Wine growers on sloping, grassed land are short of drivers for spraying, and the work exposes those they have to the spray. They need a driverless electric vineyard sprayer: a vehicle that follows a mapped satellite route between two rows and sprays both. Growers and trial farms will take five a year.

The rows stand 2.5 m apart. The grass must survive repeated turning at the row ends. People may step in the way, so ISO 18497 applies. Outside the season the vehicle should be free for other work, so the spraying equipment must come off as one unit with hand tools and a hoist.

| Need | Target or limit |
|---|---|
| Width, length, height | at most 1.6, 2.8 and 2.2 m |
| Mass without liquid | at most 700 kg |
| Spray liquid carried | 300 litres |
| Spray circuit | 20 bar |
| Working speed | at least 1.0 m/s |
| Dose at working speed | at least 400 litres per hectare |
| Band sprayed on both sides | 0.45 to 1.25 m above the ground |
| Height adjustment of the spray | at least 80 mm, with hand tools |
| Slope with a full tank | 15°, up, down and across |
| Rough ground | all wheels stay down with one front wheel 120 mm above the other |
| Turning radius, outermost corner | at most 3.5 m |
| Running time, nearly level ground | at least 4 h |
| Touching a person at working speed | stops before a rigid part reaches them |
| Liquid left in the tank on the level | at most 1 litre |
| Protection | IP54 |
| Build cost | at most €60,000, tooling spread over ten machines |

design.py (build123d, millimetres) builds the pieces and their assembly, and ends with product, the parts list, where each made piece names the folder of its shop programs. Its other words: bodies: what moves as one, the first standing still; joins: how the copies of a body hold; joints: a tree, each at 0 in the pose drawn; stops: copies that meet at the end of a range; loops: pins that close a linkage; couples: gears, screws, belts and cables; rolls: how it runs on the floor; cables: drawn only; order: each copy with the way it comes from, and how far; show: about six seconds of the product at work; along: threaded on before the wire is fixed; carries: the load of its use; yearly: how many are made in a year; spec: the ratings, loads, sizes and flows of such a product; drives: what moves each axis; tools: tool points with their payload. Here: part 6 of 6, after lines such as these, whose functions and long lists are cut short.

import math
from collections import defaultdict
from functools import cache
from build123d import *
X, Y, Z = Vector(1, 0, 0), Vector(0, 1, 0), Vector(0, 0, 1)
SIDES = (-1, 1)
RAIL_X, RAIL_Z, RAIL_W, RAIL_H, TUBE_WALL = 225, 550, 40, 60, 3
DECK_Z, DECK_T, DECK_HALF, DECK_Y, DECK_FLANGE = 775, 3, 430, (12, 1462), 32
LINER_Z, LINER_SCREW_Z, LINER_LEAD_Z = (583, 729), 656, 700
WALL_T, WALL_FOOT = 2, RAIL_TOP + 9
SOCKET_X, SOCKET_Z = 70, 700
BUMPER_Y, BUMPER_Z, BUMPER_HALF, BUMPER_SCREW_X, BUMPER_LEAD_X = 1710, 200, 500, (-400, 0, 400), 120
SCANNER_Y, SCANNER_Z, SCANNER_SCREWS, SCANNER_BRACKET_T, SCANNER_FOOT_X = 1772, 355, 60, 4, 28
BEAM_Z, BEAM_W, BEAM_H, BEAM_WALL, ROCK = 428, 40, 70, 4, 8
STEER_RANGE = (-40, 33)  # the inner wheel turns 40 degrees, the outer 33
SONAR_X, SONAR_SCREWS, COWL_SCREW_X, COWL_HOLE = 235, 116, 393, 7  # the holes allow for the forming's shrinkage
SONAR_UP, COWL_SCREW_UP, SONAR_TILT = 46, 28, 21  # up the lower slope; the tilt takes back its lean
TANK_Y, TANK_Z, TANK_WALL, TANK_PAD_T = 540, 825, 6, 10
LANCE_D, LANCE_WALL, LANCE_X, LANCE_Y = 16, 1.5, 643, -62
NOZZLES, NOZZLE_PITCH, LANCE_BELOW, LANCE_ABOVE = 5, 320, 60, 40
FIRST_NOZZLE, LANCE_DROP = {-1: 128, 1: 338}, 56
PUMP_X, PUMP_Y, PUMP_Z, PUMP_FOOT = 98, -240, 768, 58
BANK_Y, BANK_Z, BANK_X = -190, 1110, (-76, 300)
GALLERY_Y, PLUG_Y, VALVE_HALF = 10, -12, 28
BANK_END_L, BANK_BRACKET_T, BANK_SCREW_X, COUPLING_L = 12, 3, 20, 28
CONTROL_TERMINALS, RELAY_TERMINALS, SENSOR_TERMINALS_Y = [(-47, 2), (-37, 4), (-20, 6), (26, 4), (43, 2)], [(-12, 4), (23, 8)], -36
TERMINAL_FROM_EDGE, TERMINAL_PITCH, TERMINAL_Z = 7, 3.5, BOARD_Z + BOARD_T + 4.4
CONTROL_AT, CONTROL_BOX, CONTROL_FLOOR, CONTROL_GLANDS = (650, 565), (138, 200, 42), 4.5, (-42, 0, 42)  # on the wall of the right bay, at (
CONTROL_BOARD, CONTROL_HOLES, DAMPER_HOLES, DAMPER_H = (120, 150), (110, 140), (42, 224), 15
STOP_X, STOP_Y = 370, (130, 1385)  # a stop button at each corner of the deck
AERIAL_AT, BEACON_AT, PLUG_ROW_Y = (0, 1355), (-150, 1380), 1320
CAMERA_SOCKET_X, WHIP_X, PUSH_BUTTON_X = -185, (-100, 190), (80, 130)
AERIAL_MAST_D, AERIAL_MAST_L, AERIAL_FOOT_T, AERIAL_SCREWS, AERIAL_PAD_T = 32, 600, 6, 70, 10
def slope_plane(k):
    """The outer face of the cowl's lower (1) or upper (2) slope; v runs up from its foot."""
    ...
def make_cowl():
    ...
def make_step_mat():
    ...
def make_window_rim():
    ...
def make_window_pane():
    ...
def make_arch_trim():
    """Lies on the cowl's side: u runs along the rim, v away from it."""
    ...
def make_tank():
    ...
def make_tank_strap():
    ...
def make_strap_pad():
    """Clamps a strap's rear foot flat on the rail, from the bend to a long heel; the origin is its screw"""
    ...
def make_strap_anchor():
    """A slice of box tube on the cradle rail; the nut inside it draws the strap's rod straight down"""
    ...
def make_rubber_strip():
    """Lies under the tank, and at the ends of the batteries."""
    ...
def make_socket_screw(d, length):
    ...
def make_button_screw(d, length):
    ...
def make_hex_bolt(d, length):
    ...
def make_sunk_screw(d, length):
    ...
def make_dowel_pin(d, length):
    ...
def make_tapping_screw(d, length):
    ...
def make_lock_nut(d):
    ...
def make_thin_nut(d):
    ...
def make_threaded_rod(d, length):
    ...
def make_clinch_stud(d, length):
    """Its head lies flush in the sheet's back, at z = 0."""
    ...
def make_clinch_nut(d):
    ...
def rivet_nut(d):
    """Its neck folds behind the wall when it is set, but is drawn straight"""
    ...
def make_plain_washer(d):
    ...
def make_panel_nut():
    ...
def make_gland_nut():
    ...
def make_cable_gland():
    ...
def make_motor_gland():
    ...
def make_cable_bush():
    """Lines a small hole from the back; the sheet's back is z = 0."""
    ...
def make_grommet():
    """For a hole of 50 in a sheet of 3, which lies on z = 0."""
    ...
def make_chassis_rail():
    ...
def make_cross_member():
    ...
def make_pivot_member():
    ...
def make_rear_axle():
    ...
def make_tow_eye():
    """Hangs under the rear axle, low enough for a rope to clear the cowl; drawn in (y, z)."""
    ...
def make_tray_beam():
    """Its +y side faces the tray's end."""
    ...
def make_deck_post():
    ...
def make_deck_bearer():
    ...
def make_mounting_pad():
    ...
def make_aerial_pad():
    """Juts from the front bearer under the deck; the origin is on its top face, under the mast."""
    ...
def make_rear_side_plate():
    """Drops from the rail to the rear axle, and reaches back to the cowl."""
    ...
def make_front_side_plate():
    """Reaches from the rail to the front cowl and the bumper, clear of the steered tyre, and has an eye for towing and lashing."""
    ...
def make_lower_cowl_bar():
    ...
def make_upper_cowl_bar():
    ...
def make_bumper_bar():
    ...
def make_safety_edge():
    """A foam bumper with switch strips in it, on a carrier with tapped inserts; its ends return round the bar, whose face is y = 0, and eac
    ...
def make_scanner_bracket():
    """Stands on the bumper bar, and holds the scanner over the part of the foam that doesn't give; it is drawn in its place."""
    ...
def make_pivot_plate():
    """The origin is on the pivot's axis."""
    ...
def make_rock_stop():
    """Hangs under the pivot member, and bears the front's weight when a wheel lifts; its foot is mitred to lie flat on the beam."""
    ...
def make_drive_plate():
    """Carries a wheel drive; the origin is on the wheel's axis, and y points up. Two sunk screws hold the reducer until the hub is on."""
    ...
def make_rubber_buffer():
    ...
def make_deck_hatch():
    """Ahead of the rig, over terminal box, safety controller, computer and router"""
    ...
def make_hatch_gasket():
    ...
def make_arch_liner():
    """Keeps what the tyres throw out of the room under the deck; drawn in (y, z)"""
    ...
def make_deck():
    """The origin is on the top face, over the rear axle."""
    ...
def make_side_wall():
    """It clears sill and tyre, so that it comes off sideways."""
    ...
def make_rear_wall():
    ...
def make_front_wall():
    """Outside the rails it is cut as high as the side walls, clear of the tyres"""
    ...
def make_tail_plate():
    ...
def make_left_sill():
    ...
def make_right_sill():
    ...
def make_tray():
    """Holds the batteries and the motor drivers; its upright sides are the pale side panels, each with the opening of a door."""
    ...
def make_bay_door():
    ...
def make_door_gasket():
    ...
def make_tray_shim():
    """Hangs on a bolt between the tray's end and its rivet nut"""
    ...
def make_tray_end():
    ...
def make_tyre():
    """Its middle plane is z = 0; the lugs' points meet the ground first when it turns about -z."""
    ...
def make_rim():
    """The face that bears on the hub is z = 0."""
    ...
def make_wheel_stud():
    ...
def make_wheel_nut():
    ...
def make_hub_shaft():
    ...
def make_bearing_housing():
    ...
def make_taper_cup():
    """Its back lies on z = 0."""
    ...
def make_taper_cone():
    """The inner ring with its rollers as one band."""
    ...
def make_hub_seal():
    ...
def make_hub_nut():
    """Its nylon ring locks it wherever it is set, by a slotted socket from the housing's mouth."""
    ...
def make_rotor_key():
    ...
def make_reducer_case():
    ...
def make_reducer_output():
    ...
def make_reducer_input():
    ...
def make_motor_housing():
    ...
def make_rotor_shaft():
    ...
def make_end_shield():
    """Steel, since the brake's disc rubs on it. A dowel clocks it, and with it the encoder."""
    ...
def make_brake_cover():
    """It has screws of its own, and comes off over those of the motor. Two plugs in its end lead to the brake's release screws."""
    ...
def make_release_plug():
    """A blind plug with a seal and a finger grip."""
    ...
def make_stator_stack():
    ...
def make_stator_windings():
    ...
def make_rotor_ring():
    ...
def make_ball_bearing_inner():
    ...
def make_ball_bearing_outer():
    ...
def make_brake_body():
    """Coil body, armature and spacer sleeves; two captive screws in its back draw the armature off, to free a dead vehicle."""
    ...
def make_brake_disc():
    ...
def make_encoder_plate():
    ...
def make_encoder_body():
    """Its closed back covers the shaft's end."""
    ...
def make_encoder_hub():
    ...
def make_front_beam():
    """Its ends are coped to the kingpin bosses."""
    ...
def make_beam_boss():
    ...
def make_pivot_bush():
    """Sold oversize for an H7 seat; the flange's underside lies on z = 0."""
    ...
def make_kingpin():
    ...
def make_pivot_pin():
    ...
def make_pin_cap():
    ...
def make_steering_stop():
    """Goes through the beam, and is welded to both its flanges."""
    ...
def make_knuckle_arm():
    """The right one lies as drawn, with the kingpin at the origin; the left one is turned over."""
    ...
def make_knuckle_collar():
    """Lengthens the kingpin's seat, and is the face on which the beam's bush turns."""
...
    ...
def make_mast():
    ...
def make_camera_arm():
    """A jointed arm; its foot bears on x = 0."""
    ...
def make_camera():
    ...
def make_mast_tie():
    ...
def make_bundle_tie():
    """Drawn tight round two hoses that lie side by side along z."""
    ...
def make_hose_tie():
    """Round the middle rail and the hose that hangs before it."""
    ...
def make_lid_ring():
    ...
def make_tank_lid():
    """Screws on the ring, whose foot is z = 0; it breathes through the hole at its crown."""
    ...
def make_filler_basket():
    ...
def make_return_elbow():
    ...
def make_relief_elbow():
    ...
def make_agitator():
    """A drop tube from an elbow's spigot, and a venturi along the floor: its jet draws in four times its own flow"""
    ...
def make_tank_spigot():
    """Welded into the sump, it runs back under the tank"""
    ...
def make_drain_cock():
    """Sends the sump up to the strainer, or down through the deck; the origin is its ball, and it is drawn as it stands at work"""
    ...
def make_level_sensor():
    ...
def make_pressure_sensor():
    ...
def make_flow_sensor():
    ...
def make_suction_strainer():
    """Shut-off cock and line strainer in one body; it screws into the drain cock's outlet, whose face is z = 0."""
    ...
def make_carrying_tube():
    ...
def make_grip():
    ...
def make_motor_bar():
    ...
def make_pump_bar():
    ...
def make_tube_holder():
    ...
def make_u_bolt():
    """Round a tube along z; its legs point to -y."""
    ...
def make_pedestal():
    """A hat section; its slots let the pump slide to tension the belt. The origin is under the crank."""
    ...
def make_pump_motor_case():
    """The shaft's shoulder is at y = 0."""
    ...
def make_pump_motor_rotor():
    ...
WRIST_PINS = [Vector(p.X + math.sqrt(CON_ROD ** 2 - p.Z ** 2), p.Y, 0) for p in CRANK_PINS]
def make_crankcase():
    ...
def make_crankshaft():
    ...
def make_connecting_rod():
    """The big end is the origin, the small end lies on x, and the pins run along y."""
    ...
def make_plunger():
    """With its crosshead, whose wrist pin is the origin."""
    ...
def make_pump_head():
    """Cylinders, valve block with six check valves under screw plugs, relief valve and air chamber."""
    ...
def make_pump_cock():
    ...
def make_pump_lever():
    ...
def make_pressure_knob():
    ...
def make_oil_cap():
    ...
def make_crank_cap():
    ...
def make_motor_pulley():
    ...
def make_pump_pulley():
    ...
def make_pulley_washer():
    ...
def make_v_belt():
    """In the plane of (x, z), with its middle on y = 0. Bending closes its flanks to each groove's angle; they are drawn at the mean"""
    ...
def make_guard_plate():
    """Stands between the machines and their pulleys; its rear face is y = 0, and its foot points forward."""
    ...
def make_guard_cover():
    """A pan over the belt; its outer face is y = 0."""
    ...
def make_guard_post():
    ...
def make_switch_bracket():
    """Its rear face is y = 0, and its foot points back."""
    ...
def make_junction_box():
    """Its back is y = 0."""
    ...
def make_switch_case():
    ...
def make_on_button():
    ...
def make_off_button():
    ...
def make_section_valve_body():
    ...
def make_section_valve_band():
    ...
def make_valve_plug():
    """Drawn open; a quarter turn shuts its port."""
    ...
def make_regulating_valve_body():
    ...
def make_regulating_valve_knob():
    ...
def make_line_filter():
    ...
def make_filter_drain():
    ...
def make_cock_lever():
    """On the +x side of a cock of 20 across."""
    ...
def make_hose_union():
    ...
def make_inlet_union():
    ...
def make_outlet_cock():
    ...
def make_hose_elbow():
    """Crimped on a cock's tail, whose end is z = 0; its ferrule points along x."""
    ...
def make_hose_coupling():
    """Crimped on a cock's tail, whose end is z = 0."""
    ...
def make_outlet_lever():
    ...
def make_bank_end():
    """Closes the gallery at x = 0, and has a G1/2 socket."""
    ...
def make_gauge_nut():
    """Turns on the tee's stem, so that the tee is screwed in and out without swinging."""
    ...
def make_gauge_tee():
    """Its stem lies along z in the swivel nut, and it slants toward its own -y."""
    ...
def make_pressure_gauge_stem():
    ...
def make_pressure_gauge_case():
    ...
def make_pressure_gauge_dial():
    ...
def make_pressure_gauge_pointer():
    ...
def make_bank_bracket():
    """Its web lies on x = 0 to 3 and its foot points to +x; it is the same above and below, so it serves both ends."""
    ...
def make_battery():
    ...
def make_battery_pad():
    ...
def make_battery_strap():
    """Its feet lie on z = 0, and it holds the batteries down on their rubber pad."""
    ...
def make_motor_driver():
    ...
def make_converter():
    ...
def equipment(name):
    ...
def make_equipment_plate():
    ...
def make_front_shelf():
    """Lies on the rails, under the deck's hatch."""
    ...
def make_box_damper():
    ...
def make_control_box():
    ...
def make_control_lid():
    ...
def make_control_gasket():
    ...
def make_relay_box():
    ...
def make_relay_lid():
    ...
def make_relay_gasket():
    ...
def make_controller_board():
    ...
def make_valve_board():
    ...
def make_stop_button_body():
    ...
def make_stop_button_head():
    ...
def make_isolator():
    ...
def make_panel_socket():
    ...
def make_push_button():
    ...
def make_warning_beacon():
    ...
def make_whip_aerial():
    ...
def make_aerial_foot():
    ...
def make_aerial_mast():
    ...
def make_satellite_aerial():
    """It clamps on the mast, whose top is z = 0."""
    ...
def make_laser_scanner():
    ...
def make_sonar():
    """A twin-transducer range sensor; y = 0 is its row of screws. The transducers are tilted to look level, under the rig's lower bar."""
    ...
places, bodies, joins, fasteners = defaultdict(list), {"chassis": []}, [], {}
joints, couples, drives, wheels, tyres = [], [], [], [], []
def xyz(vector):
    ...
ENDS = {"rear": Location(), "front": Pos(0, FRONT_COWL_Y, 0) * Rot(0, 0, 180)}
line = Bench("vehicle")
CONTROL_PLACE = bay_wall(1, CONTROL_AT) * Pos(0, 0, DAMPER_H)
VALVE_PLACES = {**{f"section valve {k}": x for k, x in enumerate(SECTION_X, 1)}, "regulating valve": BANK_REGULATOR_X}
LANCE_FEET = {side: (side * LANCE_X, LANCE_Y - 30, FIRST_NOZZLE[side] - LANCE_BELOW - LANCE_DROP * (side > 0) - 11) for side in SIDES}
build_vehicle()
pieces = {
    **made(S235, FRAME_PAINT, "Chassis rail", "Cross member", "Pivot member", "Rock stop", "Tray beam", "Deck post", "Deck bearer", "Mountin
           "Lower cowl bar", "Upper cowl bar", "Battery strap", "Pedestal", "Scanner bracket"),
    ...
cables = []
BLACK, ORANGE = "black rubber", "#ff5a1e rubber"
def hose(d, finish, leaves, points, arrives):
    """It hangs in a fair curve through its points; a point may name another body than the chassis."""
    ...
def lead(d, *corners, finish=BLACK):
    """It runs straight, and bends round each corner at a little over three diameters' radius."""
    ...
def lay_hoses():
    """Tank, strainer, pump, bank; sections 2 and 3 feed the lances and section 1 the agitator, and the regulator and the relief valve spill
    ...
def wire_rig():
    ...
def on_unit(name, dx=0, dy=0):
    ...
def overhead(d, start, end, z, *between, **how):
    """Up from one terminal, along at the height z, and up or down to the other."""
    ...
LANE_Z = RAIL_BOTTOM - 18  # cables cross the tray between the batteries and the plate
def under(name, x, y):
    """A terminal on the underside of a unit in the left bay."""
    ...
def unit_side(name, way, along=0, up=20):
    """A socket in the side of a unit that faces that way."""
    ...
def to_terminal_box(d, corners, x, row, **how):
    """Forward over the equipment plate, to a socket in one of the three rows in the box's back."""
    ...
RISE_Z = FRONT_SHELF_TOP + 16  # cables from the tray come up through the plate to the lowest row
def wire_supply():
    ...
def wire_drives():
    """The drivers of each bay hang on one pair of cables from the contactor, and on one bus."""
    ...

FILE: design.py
def wire_controls():
    in_box = lambda x, y: (CONTROL_PLACE * Pos(x, y, TERMINAL_Z)).position
    glands = [in_box(x, 8 - CONTROL_BOX[1] / 2) for x in CONTROL_GLANDS]
    for gland, y, x in zip(glands, (457, 474, 491), (118, 95, 72)):
        down = (gland.X, y, LANE_Z) if gland.Z > LANE_Z + 60 else (400, y, LANE_Z)
        to_terminal_box(9, [xyz(gland), (gland.X, y, gland.Z), down, (x, y, LANE_Z), (x, y, RISE_Z)], x + 10, 0)
    for first, poles in CONTROL_TERMINALS:  # the cores go on from the nearest gland
        entry = in_box(first + (poles - 1) * TERMINAL_PITCH / 2, TERMINAL_FROM_EDGE - 2 - CONTROL_BOARD[1] / 2)
        hose(3, BLACK, Y, [xyz(min(glands, key=lambda gland: (gland - entry).length)), xyz(entry)], Y)
    coils = under("Contactor", -440, 479)
    to_terminal_box(7, [coils, (*coils[:2], LANE_Z), (-115, coils[1], LANE_Z), (-115, coils[1], RISE_Z), (-115, 600, RISE_Z)], 10, 0)
    for name, dx, row in (("Inertial unit", 15, 1), ("Inverter", 100, 2)):
        start = on_unit(name, dx)
        to_terminal_box(6, [start, (*start[:2], RISE_Z + 20 * row)], start[0], row)
    to_terminal_box(9, [(-SOCKET_X, DECK_Y[0] - WALL_T + 30, SOCKET_Z), (-SOCKET_X, 500, SOCKET_Z)], 46, 2)
    behind = lambda at, side: [xyz((at * Pos(slope_plane(1).from_local_coords((side * SONAR_X, COWL_SCREW_UP + 6, z)))).position) for z in (0, -50)]
    for side, stop_x, sonar_x in zip(SIDES, (26, 145), (10, 165)):
        under_button = [(side * STOP_X, STOP_Y[0], z) for z in (DECK_Z - 30, LINER_LEAD_Z)]
        to_terminal_box(6, [*under_button, (side * 170, STOP_Y[0], LINER_LEAD_Z), (side * 170, 600, LINER_LEAD_Z)], stop_x, 2)
        to_terminal_box(5, [*behind(ENDS["rear"], side), (side * 188, -100, 470), (side * 188, 50, 540), (side * 188, 100, 680), (side * 188, 600, 680)], sonar_x, 2)


def wire_front():
    """Between the units on the front shelf, and from there to the deck, the front cowl and the bumper."""
    for d, first, way, second, along in ((10, "Terminal box", -X, "Safety controller", 0), (7, "Safety controller", Y, "Router", 5), (6, "Router", X, "Computer", 0), (7, "Computer", -Y, "Terminal box", 0)):
        start, end = unit_side(first, way, along), unit_side(second, -way)
        lead(d, start, (end[0], *start[1:]) if way.X else (start[0], end[1], start[2]))
    barrel = DECK_Z - 30
    overhead(6, on_unit("Computer", 0, 30), (*AERIAL_AT, DECK_Z + AERIAL_FOOT_T + AERIAL_MAST_L), 738)
    overhead(6, on_unit("Computer", 48, -20), (CAMERA_SOCKET_X, PLUG_ROW_Y, barrel), 700)
    overhead(5, on_unit("Safety controller", -40), (*BEACON_AT, barrel), 722)
    for side, x in zip(SIDES, WHIP_X):
        overhead(5, on_unit("Router", side * 30), (x, PLUG_ROW_Y, barrel), 722)
    _, y, z = unit_side("Terminal box", Y, up=60)
    for x in PUSH_BUTTON_X:
        lead(5, (x, y, z), (x, PLUG_ROW_Y, z), (x, PLUG_ROW_Y, barrel))
    for side, x in zip(SIDES, (10, 165)):
        lead(6, (x, y, z), (x, 1330, z), (x, STOP_Y[1], LINER_LEAD_Z), (side * STOP_X, STOP_Y[1], LINER_LEAD_Z), (side * STOP_X, STOP_Y[1], barrel))
    down = lambda x: [(x, y, z), (x, 1400, z), (x, 1400, 480), (x, 1500, 460)]
    for side, x in zip(SIDES, (66, 24)):
        lead(5, *down(x), *[xyz((ENDS["front"] * Pos(slope_plane(1).from_local_coords((side * SONAR_X, COWL_SCREW_UP + 6, n)))).position) for n in (-50, 0)])
    lead(5, *down(52), (BUMPER_LEAD_X, 1560, 300), (BUMPER_LEAD_X, 1630, BUMPER_Z), (BUMPER_LEAD_X, BUMPER_Y + RAIL_W / 2, BUMPER_Z))
    over_bar, up = BUMPER_Z + RAIL_H / 2 + 6, SCANNER_Z + 15
    lead(6, *down(38), (80, 1620, over_bar), (80, BUMPER_Y + 6, over_bar), (80, BUMPER_Y + 6, up), (80, SCANNER_Y, up), (42, SCANNER_Y, up))

# Supply rails:
#   48 V, 200 A   two batteries in parallel, through the main fuse and the isolator to the contactor box
#   48 V, 50 A    charge inlet, on a fuse of its own ahead of the contacts
#   12 V, 20 A    converter, on a 15 A fuse ahead of the contacts: controller, computer, router, sensors, camera and valves, so these stay live in a stop
#   24 V, 8 A     the same converter: safety controller, scanner, contactor coils and the five brakes
#   48 V, 100 A   through both contactors and fused, one pair to each bay's drivers; a third pair, fused at 60 A, feeds the inverter
#   200 V, 6 A    inverter, started by the controller board's pump relay on its remote input: rig power socket, motor switch, pump motor.
#                 The cable's fourth core earths motor and switch case, each at its own terminal, to the inverter's case and so to the chassis.
# Wheel motors: each has its own driver (60 A, 120 A peak in the phases) and a 12 mm cable with three cores of 6 mm2, for 125 deg C; its brake and encoder share an 8 mm cable.
# Steering servo, with its brake and encoder: the fifth driver, one 12 mm hybrid cable.
# An 8 mm cable to each bay's drivers carries CAN, the two channels of safe torque off, and the brakes' 24 V, which never comes from a driver's own link.
# Stop chain: the safety controller reads four stop buttons and the radio stop on two pulsed channels, the safety edge by its 8k2 end resistor,
#   the scanner's two outputs, and the controller board's permit relay. Any of them opens its force-guided contacts, which drop both contactors,
#   safe torque off and the brakes' 24 V at once, with no software. The motors then generate nothing, as their own voltage stays under the link's.
#   It checks the contactors' mirror contacts, and stays off until the left push button resets it.
#   Held down, the right push button feeds the brakes with the torque still off, so that the vehicle can be pushed; with no power at all, their release screws do it.
# Warning beacon: two cores from the safety controller's lamp output. It flashes and sounds before the contacts close, and in pulses while they are closed (ISO 18497).
# Sonars and inertial unit: controller board, through the terminal box. Satellite aerial and camera: computer. Mobile link and radio stop: a whip aerial each.
# Valves and the pressure, flow and level sensors: valve board, which the controller board reaches through the rig signal socket.
# The looms are tied to rails, posts and plate, clear of every cut edge; those ties are left undrawn
for loom in (lay_hoses, wire_rig, wire_supply, wire_drives, wire_controls, wire_front):
    loom()


def copies(piece, shape):
    return [at * shape for at in places[piece]]


if __name__ == "__main__":
    assembly = Compound(children=[
        *copies("Chassis rail", make_chassis_rail()),  # Chassis rail
        *copies("Cross member", make_cross_member()),  # Cross member
        *copies("Pivot member", make_pivot_member()),  # Pivot member
        *copies("Pivot plate", make_pivot_plate()),  # Pivot plate
        *copies("Rock stop", make_rock_stop()),  # Rock stop
        *copies("Tray beam", make_tray_beam()),  # Tray beam
        *copies("Rear side plate", make_rear_side_plate()),  # Rear side plate
        *copies("Front side plate", make_front_side_plate()),  # Front side plate
        *copies("Rear axle", make_rear_axle()),  # Rear axle
        *copies("Drive plate", make_drive_plate()),  # Drive plate
        *copies("Tow eye", make_tow_eye()),  # Tow eye
        *copies("Lower cowl bar", make_lower_cowl_bar()),  # Lower cowl bar
        *copies("Upper cowl bar", make_upper_cowl_bar()),  # Upper cowl bar
        *copies("Bumper bar", make_bumper_bar()),  # Bumper bar
        *copies("Deck post", make_deck_post()),  # Deck post
        *copies("Deck bearer", make_deck_bearer()),  # Deck bearer
        *copies("Mounting pad", make_mounting_pad()),  # Mounting pad
        *copies("Aerial pad", make_aerial_pad()),  # Aerial pad
        *copies("Rivet nut M6", rivet_nut(6)),  # Rivet nut M6
        *copies("Rivet nut M8", rivet_nut(8)),  # Rivet nut M8
        *copies("Front beam", make_front_beam()),  # Front beam
        *copies("Beam boss", make_beam_boss()),  # Beam boss
        *copies("Servo bracket", make_servo_bracket()),  # Servo bracket
        *copies("Steering stop", make_steering_stop()),  # Steering stop
        *copies("Pivot bush", make_pivot_bush()),  # Pivot bush
        *copies("Knuckle arm", make_knuckle_arm()),  # Knuckle arm
        *copies("Knuckle collar", make_knuckle_collar()),  # Knuckle collar
        *copies("Kingpin", make_kingpin()),  # Kingpin
        *copies("Pin cap", make_pin_cap()),  # Pin cap
        *copies("Button screw M10x20", make_button_screw(10, 20)),  # Button screw M10x20
        *copies("Servo case", make_servo_case()),  # Servo case
        *copies("Servo output", make_servo_output()),  # Servo output
        *copies("Socket screw M10x25", make_socket_screw(10, 25)),  # Socket screw M10x25
        *copies("Pitman arm", make_pitman_arm()),  # Pitman arm
        *copies("Pitman hub", make_pitman_hub()),  # Pitman hub
        *copies("Drag link", make_drag_link()),  # Drag link
        *copies("Rod end body", make_rod_end_body()),  # Rod end body
        *copies("Rod end ball", make_rod_end_ball()),  # Rod end ball
        *copies("Thin nut M12", make_thin_nut(12)),  # Thin nut M12
        *copies("Link spacer", make_link_spacer()),  # Link spacer
        *copies("Socket screw M12x40", make_socket_screw(12, 40)),  # Socket screw M12x40
        *copies("Tie rod", make_tie_rod()),  # Tie rod
        *copies("Rig washer", make_rig_washer()),  # Rig washer
        *copies("Rubber buffer", make_rubber_buffer()),  # Rubber buffer
        *copies("Socket screw M8x12", make_socket_screw(8, 12)),  # Socket screw M8x12
        *copies("Pivot pin", make_pivot_pin()),  # Pivot pin
        *copies("Reducer case", make_reducer_case()),  # Reducer case
        *copies("Reducer output", make_reducer_output()),  # Reducer output
        *copies("Reducer input", make_reducer_input()),  # Reducer input
        *copies("Sunk screw M6x20", make_sunk_screw(6, 20)),  # Sunk screw M6x20
        *copies("Bearing housing", make_bearing_housing()),  # Bearing housing
        *copies("Taper cup", make_taper_cup()),  # Taper cup
        *copies("Taper cone", make_taper_cone()),  # Taper cone
        *copies("Hub seal", make_hub_seal()),  # Hub seal
        *copies("Hub shaft", make_hub_shaft()),  # Hub shaft
        *copies("Wheel stud", make_wheel_stud()),  # Wheel stud
        *copies("Hub nut", make_hub_nut()),  # Hub nut
        *copies("Socket screw M10x40", make_socket_screw(10, 40)),  # Socket screw M10x40
        *copies("Rotor shaft", make_rotor_shaft()),  # Rotor shaft
        *copies("Rotor ring", make_rotor_ring()),  # Rotor ring
        *copies("Ball bearing inner", make_ball_bearing_inner()),  # Ball bearing inner
        *copies("Ball bearing outer", make_ball_bearing_outer()),  # Ball bearing outer
        *copies("Rotor key", make_rotor_key()),  # Rotor key
        *copies("Motor housing", make_motor_housing()),  # Motor housing
        *copies("Stator stack", make_stator_stack()),  # Stator stack
        *copies("Stator windings", make_stator_windings()),  # Stator windings
        *copies("Dowel pin 4x12", make_dowel_pin(4, 12)),  # Dowel pin 4x12
        *copies("End shield", make_end_shield()),  # End shield
        *copies("Socket screw M5x25", make_socket_screw(5, 25)),  # Socket screw M5x25
        *copies("Brake body", make_brake_body()),  # Brake body
        *copies("Brake disc", make_brake_disc()),  # Brake disc
        *copies("Encoder plate", make_encoder_plate()),  # Encoder plate
        *copies("Socket screw M5x55", make_socket_screw(5, 55)),  # Socket screw M5x55
        *copies("Encoder body", make_encoder_body()),  # Encoder body
        *copies("Encoder hub", make_encoder_hub()),  # Encoder hub
        *copies("Socket screw M3x6", make_socket_screw(3, 6)),  # Socket screw M3x6
        *copies("Brake cover", make_brake_cover()),  # Brake cover
        *copies("Socket screw M4x12", make_socket_screw(4, 12)),  # Socket screw M4x12
        *copies("Release plug", make_release_plug()),  # Release plug
        *copies("Cable gland", make_cable_gland()),  # Cable gland
        *copies("Motor gland", make_motor_gland()),  # Motor gland
        *copies("Socket screw M6x130", make_socket_screw(6, 130)),  # Socket screw M6x130
        *copies("Tray", make_tray()),  # Tray
        *copies("Tray end", make_tray_end()),  # Tray end
        *copies("Clinch stud M5x15", make_clinch_stud(5, 15)),  # Clinch stud M5x15
        *copies("Clinch nut M5", make_clinch_nut(5)),  # Clinch nut M5
        *copies("Grommet", make_grommet()),  # Grommet
        *copies("Battery pad", make_battery_pad()),  # Battery pad
        *copies("Rubber strip", make_rubber_strip()),  # Rubber strip
        *copies("Battery", make_battery()),  # Battery
        *copies("Battery strap", make_battery_strap()),  # Battery strap
        *copies("Button screw M8x20", make_button_screw(8, 20)),  # Button screw M8x20
        *copies("Lock nut M8", make_lock_nut(8)),  # Lock nut M8
        *copies("Motor driver", make_motor_driver()),  # Motor driver
        *copies("Converter", make_converter()),  # Converter
        *copies("Lock nut M5", make_lock_nut(5)),  # Lock nut M5
        *copies("Hex bolt M8x25", make_hex_bolt(8, 25)),  # Hex bolt M8x25
        *copies("Tray shim", make_tray_shim()),  # Tray shim
        *copies("Equipment plate", make_equipment_plate()),  # Equipment plate
        *copies("Inverter", equipment("Inverter")),  # Inverter
        *copies("Inertial unit", equipment("Inertial unit")),  # Inertial unit
        *copies("Button screw M6x20", make_button_screw(6, 20)),  # Button screw M6x20
        *copies("Front shelf", make_front_shelf()),  # Front shelf
        *copies("Terminal box", equipment("Terminal box")),  # Terminal box
        *copies("Safety controller", equipment("Safety controller")),  # Safety controller
        *copies("Computer", equipment("Computer")),  # Computer
        *copies("Router", equipment("Router")),  # Router
        *copies("Left sill", make_left_sill()),  # Left sill
        *copies("Isolator", make_isolator()),  # Isolator
        *copies("Panel nut", make_panel_nut()),  # Panel nut
        *copies("Charge inlet", make_panel_socket()),  # Charge inlet
        *copies("Right sill", make_right_sill()),  # Right sill
        *copies("Box damper", make_box_damper()),  # Box damper
        *copies("Lock nut M4", make_lock_nut(4)),  # Lock nut M4
        *copies("Arch liner", make_arch_liner()),  # Arch liner
        *copies("Cable bush", make_cable_bush()),  # Cable bush
        *copies("Tail plate", make_tail_plate()),  # Tail plate
        *copies("Deck", make_deck()),  # Deck
        *copies("Stop button body", make_stop_button_body()),  # Stop button body
        *copies("Stop button head", make_stop_button_head()),  # Stop button head
        *copies("Camera socket", make_panel_socket()),  # Camera socket
        *copies("Whip aerial", make_whip_aerial()),  # Whip aerial
        *copies("Push button", make_push_button()),  # Push button
        *copies("Warning beacon", make_warning_beacon()),  # Warning beacon
        *copies("Hatch gasket", make_hatch_gasket()),  # Hatch gasket
        *copies("Deck hatch", make_deck_hatch()),  # Deck hatch
        *copies("Button screw M5x12", make_button_screw(5, 12)),  # Button screw M5x12
        *copies("Aerial foot", make_aerial_foot()),  # Aerial foot
        *copies("Aerial mast", make_aerial_mast()),  # Aerial mast
        *copies("Satellite aerial", make_satellite_aerial()),  # Satellite aerial
        *copies("Socket screw M6x20", make_socket_screw(6, 20)),  # Socket screw M6x20
        *copies("Side wall", make_side_wall()),  # Side wall
        *copies("Button screw M5x8", make_button_screw(5, 8)),  # Button screw M5x8
        *copies("Rear wall", make_rear_wall()),  # Rear wall
        *copies("Rig signal socket", make_panel_socket()),  # Rig signal socket
        *copies("Rig power socket", make_panel_socket()),  # Rig power socket
        *copies("Front wall", make_front_wall()),  # Front wall
        *copies("Contactor", equipment("Contactor")),  # Contactor
        *copies("Main fuse", equipment("Main fuse")),  # Main fuse
        *copies("Control box", make_control_box()),  # Control box
        *copies("Gland nut", make_gland_nut()),  # Gland nut
        *copies("Controller board", make_controller_board()),  # Controller board
        *copies("Tapping screw 2.9x9.5", make_tapping_screw(2.9, 9.5)),  # Tapping screw 2.9x9.5
        *copies("Control gasket", make_control_gasket()),  # Control gasket
        *copies("Control lid", make_control_lid()),  # Control lid
        *copies("Tapping screw 2.9x13", make_tapping_screw(2.9, 13)),  # Tapping screw 2.9x13
        *copies("Socket screw M4x8", make_socket_screw(4, 8)),  # Socket screw M4x8
        *copies("Door gasket", make_door_gasket()),  # Door gasket
        *copies("Bay door", make_bay_door()),  # Bay door
        *copies("Button screw M5x10", make_button_screw(5, 10)),  # Button screw M5x10
        *copies("Cowl", make_cowl()),  # Cowl
        *copies("Window pane", make_window_pane()),  # Window pane
        *copies("Window rim", make_window_rim()),  # Window rim
        *copies("Step mat", make_step_mat()),  # Step mat
        *copies("Arch trim", make_arch_trim()),  # Arch trim
        *copies("Button screw M4x25", make_button_screw(4, 25)),  # Button screw M4x25
        *copies("Button screw M5x16", make_button_screw(5, 16)),  # Button screw M5x16
        *copies("Sonar", make_sonar()),  # Sonar
        *copies("Scanner bracket", make_scanner_bracket()),  # Scanner bracket
        *copies("Laser scanner", make_laser_scanner()),  # Laser scanner
        *copies("Safety edge", make_safety_edge()),  # Safety edge
        *copies("Socket screw M6x12", make_socket_screw(6, 12)),  # Socket screw M6x12
        *copies("Rim", make_rim()),  # Rim
        *copies("Tyre", make_tyre()),  # Tyre
        *copies("Wheel nut", make_wheel_nut()),  # Wheel nut
        *copies("Cross rail", frame_bar("Cross rail")),  # Cross rail
        *copies("Lower bar", frame_bar("Lower bar")),  # Lower bar
        *copies("Shelf rail", make_shelf_rail()),  # Shelf rail
        *copies("Gusset", make_gusset()),  # Gusset
        *copies("Slot nut", make_slot_nut()),  # Slot nut
        *copies("Button screw M8x16", make_button_screw(8, 16)),  # Button screw M8x16
        *copies("End cap", make_end_cap()),  # End cap
        *copies("Shelf strut", frame_bar("Shelf strut")),  # Shelf strut
        *copies("Carrying tube", make_carrying_tube()),  # Carrying tube
        *copies("Motor bar", make_motor_bar()),  # Motor bar
        *copies("Pump bar", make_pump_bar()),  # Pump bar
        *copies("Grip", make_grip()),  # Grip
        *copies("Switch bracket", make_switch_bracket()),  # Switch bracket
        *copies("Junction box", make_junction_box()),  # Junction box
        *copies("Switch case", make_switch_case()),  # Switch case
        *copies("On button", make_on_button()),  # On button
        *copies("Off button", make_off_button()),  # Off button
        *copies("Button screw M6x8", make_button_screw(6, 8)),  # Button screw M6x8
        *copies("Pump motor case", make_pump_motor_case()),  # Pump motor case
        *copies("Pump motor rotor", make_pump_motor_rotor()),  # Pump motor rotor
        *copies("Plain washer M8", make_plain_washer(8)),  # Plain washer M8
        *copies("Socket screw M8x30", make_socket_screw(8, 30)),  # Socket screw M8x30
        *copies("Pedestal", make_pedestal()),  # Pedestal
        *copies("Crankcase", make_crankcase()),  # Crankcase
        *copies("Pump head", make_pump_head()),  # Pump head
        *copies("Crank cap", make_crank_cap()),  # Crank cap
        *copies("Pump cock", make_pump_cock()),  # Pump cock
        *copies("Pump lever", make_pump_lever()),  # Pump lever
        *copies("Oil cap", make_oil_cap()),  # Oil cap
        *copies("Pressure knob", make_pressure_knob()),  # Pressure knob
        *copies("Crankshaft", make_crankshaft()),  # Crankshaft
        *copies("Connecting rod", make_connecting_rod()),  # Connecting rod
        *copies("Plunger", make_plunger()),  # Plunger
        *copies("Socket screw M8x16", make_socket_screw(8, 16)),  # Socket screw M8x16
        *copies("Guard plate", make_guard_plate()),  # Guard plate
        *copies("Guard post", make_guard_post()),  # Guard post
        *copies("Button screw M6x10", make_button_screw(6, 10)),  # Button screw M6x10
        *copies("Motor pulley", make_motor_pulley()),  # Motor pulley
        *copies("Pulley washer", make_pulley_washer()),  # Pulley washer
        *copies("Button screw M6x12", make_button_screw(6, 12)),  # Button screw M6x12
        *copies("Pump pulley", make_pump_pulley()),  # Pump pulley
        *copies("V belt", make_v_belt()),  # V belt
        *copies("Guard cover", make_guard_cover()),  # Guard cover
        *copies("Tube holder", make_tube_holder()),  # Tube holder
        *copies("U bolt", make_u_bolt()),  # U bolt
        *copies("Lock nut M6", make_lock_nut(6)),  # Lock nut M6
        *copies("Button screw M8x14", make_button_screw(8, 14)),  # Button screw M8x14
        *copies("Rear post", make_rear_post()),  # Rear post
        *copies("Button screw M8x70", make_button_screw(8, 70)),  # Button screw M8x70
        *copies("Shelf plate", make_shelf_plate()),  # Shelf plate
        *copies("Valve post", frame_bar("Valve post")),  # Valve post
        *copies("Base rail", make_base_rail()),  # Base rail
        *copies("Cradle rail", frame_bar("Cradle rail")),  # Cradle rail
        *copies("Outrigger", frame_bar("Outrigger")),  # Outrigger
        *copies("Cage post", frame_bar("Cage post")),  # Cage post
        *copies("Middle post", frame_bar("Middle post")),  # Middle post
        *copies("Top side rail", frame_bar("Top side rail")),  # Top side rail
        *copies("Link rail", frame_bar("Link rail")),  # Link rail
        *copies("Rig sleeve", make_rig_sleeve()),  # Rig sleeve
        *copies("Hex bolt M8x60", make_hex_bolt(8, 60)),  # Hex bolt M8x60
        *copies("Tank", make_tank()),  # Tank
        *copies("Relief elbow", make_relief_elbow()),  # Relief elbow
        *copies("Return elbow", make_return_elbow()),  # Return elbow
        *copies("Agitator", make_agitator()),  # Agitator
        *copies("Tank spigot", make_tank_spigot()),  # Tank spigot
        *copies("Drain cock", make_drain_cock()),  # Drain cock
        *copies("Level sensor", make_level_sensor()),  # Level sensor
        *copies("Suction strainer", make_suction_strainer()),  # Suction strainer
        *copies("Lid ring", make_lid_ring()),  # Lid ring
        *copies("Filler basket", make_filler_basket()),  # Filler basket
        *copies("Tank lid", make_tank_lid()),  # Tank lid
        *copies("Strap anchor", make_strap_anchor()),  # Strap anchor
        *copies("Tank strap", make_tank_strap()),  # Tank strap
        *copies("Threaded rod M8x110", make_threaded_rod(8, 110)),  # Threaded rod M8x110
        *copies("Strap pad", make_strap_pad()),  # Strap pad
        *copies("Bank end", make_bank_end()),  # Bank end
        *copies("Section valve body", make_section_valve_body()),  # Section valve body
        *copies("Section valve plug", make_valve_plug()),  # Section valve plug
        *copies("Section valve band", make_section_valve_band()),  # Section valve band
        *copies("Line filter", make_line_filter()),  # Line filter
        *copies("Filter drain", make_filter_drain()),  # Filter drain
        *copies("Cock lever", make_cock_lever()),  # Cock lever
        *copies("Regulating valve body", make_regulating_valve_body()),  # Regulating valve body
        *copies("Regulating valve plug", make_valve_plug()),  # Regulating valve plug
        *copies("Regulating valve knob", make_regulating_valve_knob()),  # Regulating valve knob
        *copies("Bank bracket", make_bank_bracket()),  # Bank bracket
        *copies("Threaded rod M6x424", make_threaded_rod(6, 424)),  # Threaded rod M6x424
        *copies("Hose union", make_hose_union()),  # Hose union
        *copies("Outlet cock", make_outlet_cock()),  # Outlet cock
        *copies("Outlet lever", make_outlet_lever()),  # Outlet lever
        *copies("Hose elbow", make_hose_elbow()),  # Hose elbow
        *copies("Hose coupling", make_hose_coupling()),  # Hose coupling
        *copies("Flow sensor", make_flow_sensor()),  # Flow sensor
        *copies("Pressure sensor", make_pressure_sensor()),  # Pressure sensor
        *copies("Inlet union", make_inlet_union()),  # Inlet union
        *copies("Gauge nut", make_gauge_nut()),  # Gauge nut
        *copies("Gauge tee", make_gauge_tee()),  # Gauge tee
        *copies("Pressure gauge stem", make_pressure_gauge_stem()),  # Pressure gauge stem
        *copies("Pressure gauge case", make_pressure_gauge_case()),  # Pressure gauge case
        *copies("Pressure gauge dial", make_pressure_gauge_dial()),  # Pressure gauge dial
        *copies("Pressure gauge pointer", make_pressure_gauge_pointer()),  # Pressure gauge pointer
        *copies("Bundle tie", make_bundle_tie()),  # Bundle tie
        *copies("Hose tie", make_hose_tie()),  # Hose tie
        *copies("Cable clip", make_cable_clip()),  # Cable clip
        *copies("Button screw M8x12", make_button_screw(8, 12)),  # Button screw M8x12
        *copies("Lance", make_lance()),  # Lance
        *copies("Nozzle body", make_nozzle_body()),  # Nozzle body
        *copies("Nozzle cap", make_nozzle_cap()),  # Nozzle cap
        *copies("Lance clamp", make_lance_clamp()),  # Lance clamp
        *copies("Lance cap", make_lance_cap()),  # Lance cap
        *copies("Lance foot", make_lance_foot()),  # Lance foot
        *copies("Left boom", make_left_boom()),  # Left boom
        *copies("Socket screw M5x75", make_socket_screw(5, 75)),  # Socket screw M5x75
        *copies("Boom plate", make_boom_plate()),  # Boom plate
        *copies("Stand off", make_stand_off()),  # Stand off
        *copies("Boom screw", make_boom_screw()),  # Boom screw
        *copies("Lance extension", make_lance_extension()),  # Lance extension
        *copies("Narrow lance foot", make_narrow_lance_foot()),  # Narrow lance foot
        *copies("Right boom", make_right_boom()),  # Right boom
        *copies("Mast", make_mast()),  # Mast
        *copies("Camera arm", make_camera_arm()),  # Camera arm
        *copies("Camera", make_camera()),  # Camera
        *copies("Mast tie", make_mast_tie()),  # Mast tie
        *copies("Relay box", make_relay_box()),  # Relay box
        *copies("Valve board", make_valve_board()),  # Valve board
        *copies("Relay gasket", make_relay_gasket()),  # Relay gasket
        *copies("Relay lid", make_relay_lid()),  # Relay lid
    ])

# The pump gives 13 litres a minute. At 15 bar the ten nozzles take 8 and the agitator 3, with which it moves 15, a twentieth of the tank; the regulating valve
# spills the rest, and holds the 15 bar by the pressure sensor when a lance is shut. At 1.1 m/s between rows 2.5 m apart that is 480 litres a hectare.
# The controller stops the pump and the vehicle when level, flow or pressure fails. With the sections shut the relief valve holds 20 bar.
# From the 1.1 m/s of work it stops in 210 mm (0.08 s, then a grip of 0.5), within the bumper's 385 and the feelers' lead on the tyres.
# Down 15 degrees it is held to 1.0 m/s, from which it stops in 310 mm, and at full lock to 0.3 m/s. It exceeds 1.1 m/s only while the scanner's field,
# 1.4 m wide and 1 m ahead of the bumper, is clear. It reverses only at 0.3 m/s, under the rear sonars. The front wheels are driven along their arcs as it steers.
product = {
    "name": "Driverless electric vineyard sprayer",
    "yearly": 5,
    "pieces": pieces,
    "bodies": bodies,
    "joins": joins,
    "joints": joints,
    "stops": [{"joint": "beam rock", "at": -side * ROCK, "between": ["Front beam-1", f"Rubber buffer-{k}"]} for k, side in enumerate(SIDES, 1)],
    "loops": [{"between": ["drag link", "right knuckle"], "at": xyz(DRAG_BALLS[1]), "axis": xyz(Z)},
              {"between": ["tie rod", "left knuckle"], "at": xyz(TIE_BALLS[1]), "axis": xyz(Z)},
              *[{"between": [f"rod {k}", f"plunger {k}"], "at": xyz(Vector(PUMP_X, PUMP_Y, PUMP_Z) + pin), "axis": xyz(Y)} for k, pin in enumerate(WRIST_PINS, 1)]],
    "couples": couples,
    "drives": drives,
    "rolls": {"along": xyz(Y), "wheels": tyres},
    "tools": [{"on": "Tank-1", "at": [0, TANK_Y, TANK_Z + 300], "payload_kg": 300}],
    "carries": [{"on": ["Tank-1"], "newtons": 3000}],
    "cables": cables,
    "order": line.steps,
    "show": [{"move": {"pump motor": 720, "regulating valve": 48, "gauge pointer": 162}, "seconds": 0.8, "steady": True},
             {"move": {"roll": 1400, "pump motor": 3600}, "seconds": 2.2, "steady": True},
             {"move": {"section valve 1": 90, "section valve 2": 90, "section valve 3": 90, "gauge pointer": 216, "pump motor": 4320}, "seconds": 0.7},
             {"move": {"steering": STEER_RANGE[1], "roll": 1600}, "seconds": 1.1},
             {"move": {"steering": STEER_RANGE[0], "roll": 1800}, "seconds": 1.5},
             {"move": {"steering": 0, "section valve 1": 0, "section valve 2": 0, "section valve 3": 0, "regulating valve": 0, "gauge pointer": 0}, "seconds": 1}],
    "spec": {"grams": 590000, "volts": 48, "ip": 54, "loads": [{"in": "Lance-1", "bar": 20}],
             "flows": [*[{"of": "water", "bar": 20, "in": [BANK_X[1] + BANK_END_L + 55, BANK_Y + GALLERY_Y, BANK_Z], "out": [x, BANK_Y + PLUG_Y, BANK_Z - 62],
                          "open": {name: 0}, "shut": {name: 90}, "bore": 7} for name, x in VALVE_PLACES.items()],
                       *[{"of": "water", "bar": 20, "in": xyz(Vector(LANCE_FEET[side]) + Y * 4), "out": [side * (LANCE_X + 30), LANCE_Y, FIRST_NOZZLE[side] + (NOZZLES - 1) * NOZZLE_PITCH], "bore": 5}
                         for side in SIDES]]},
}
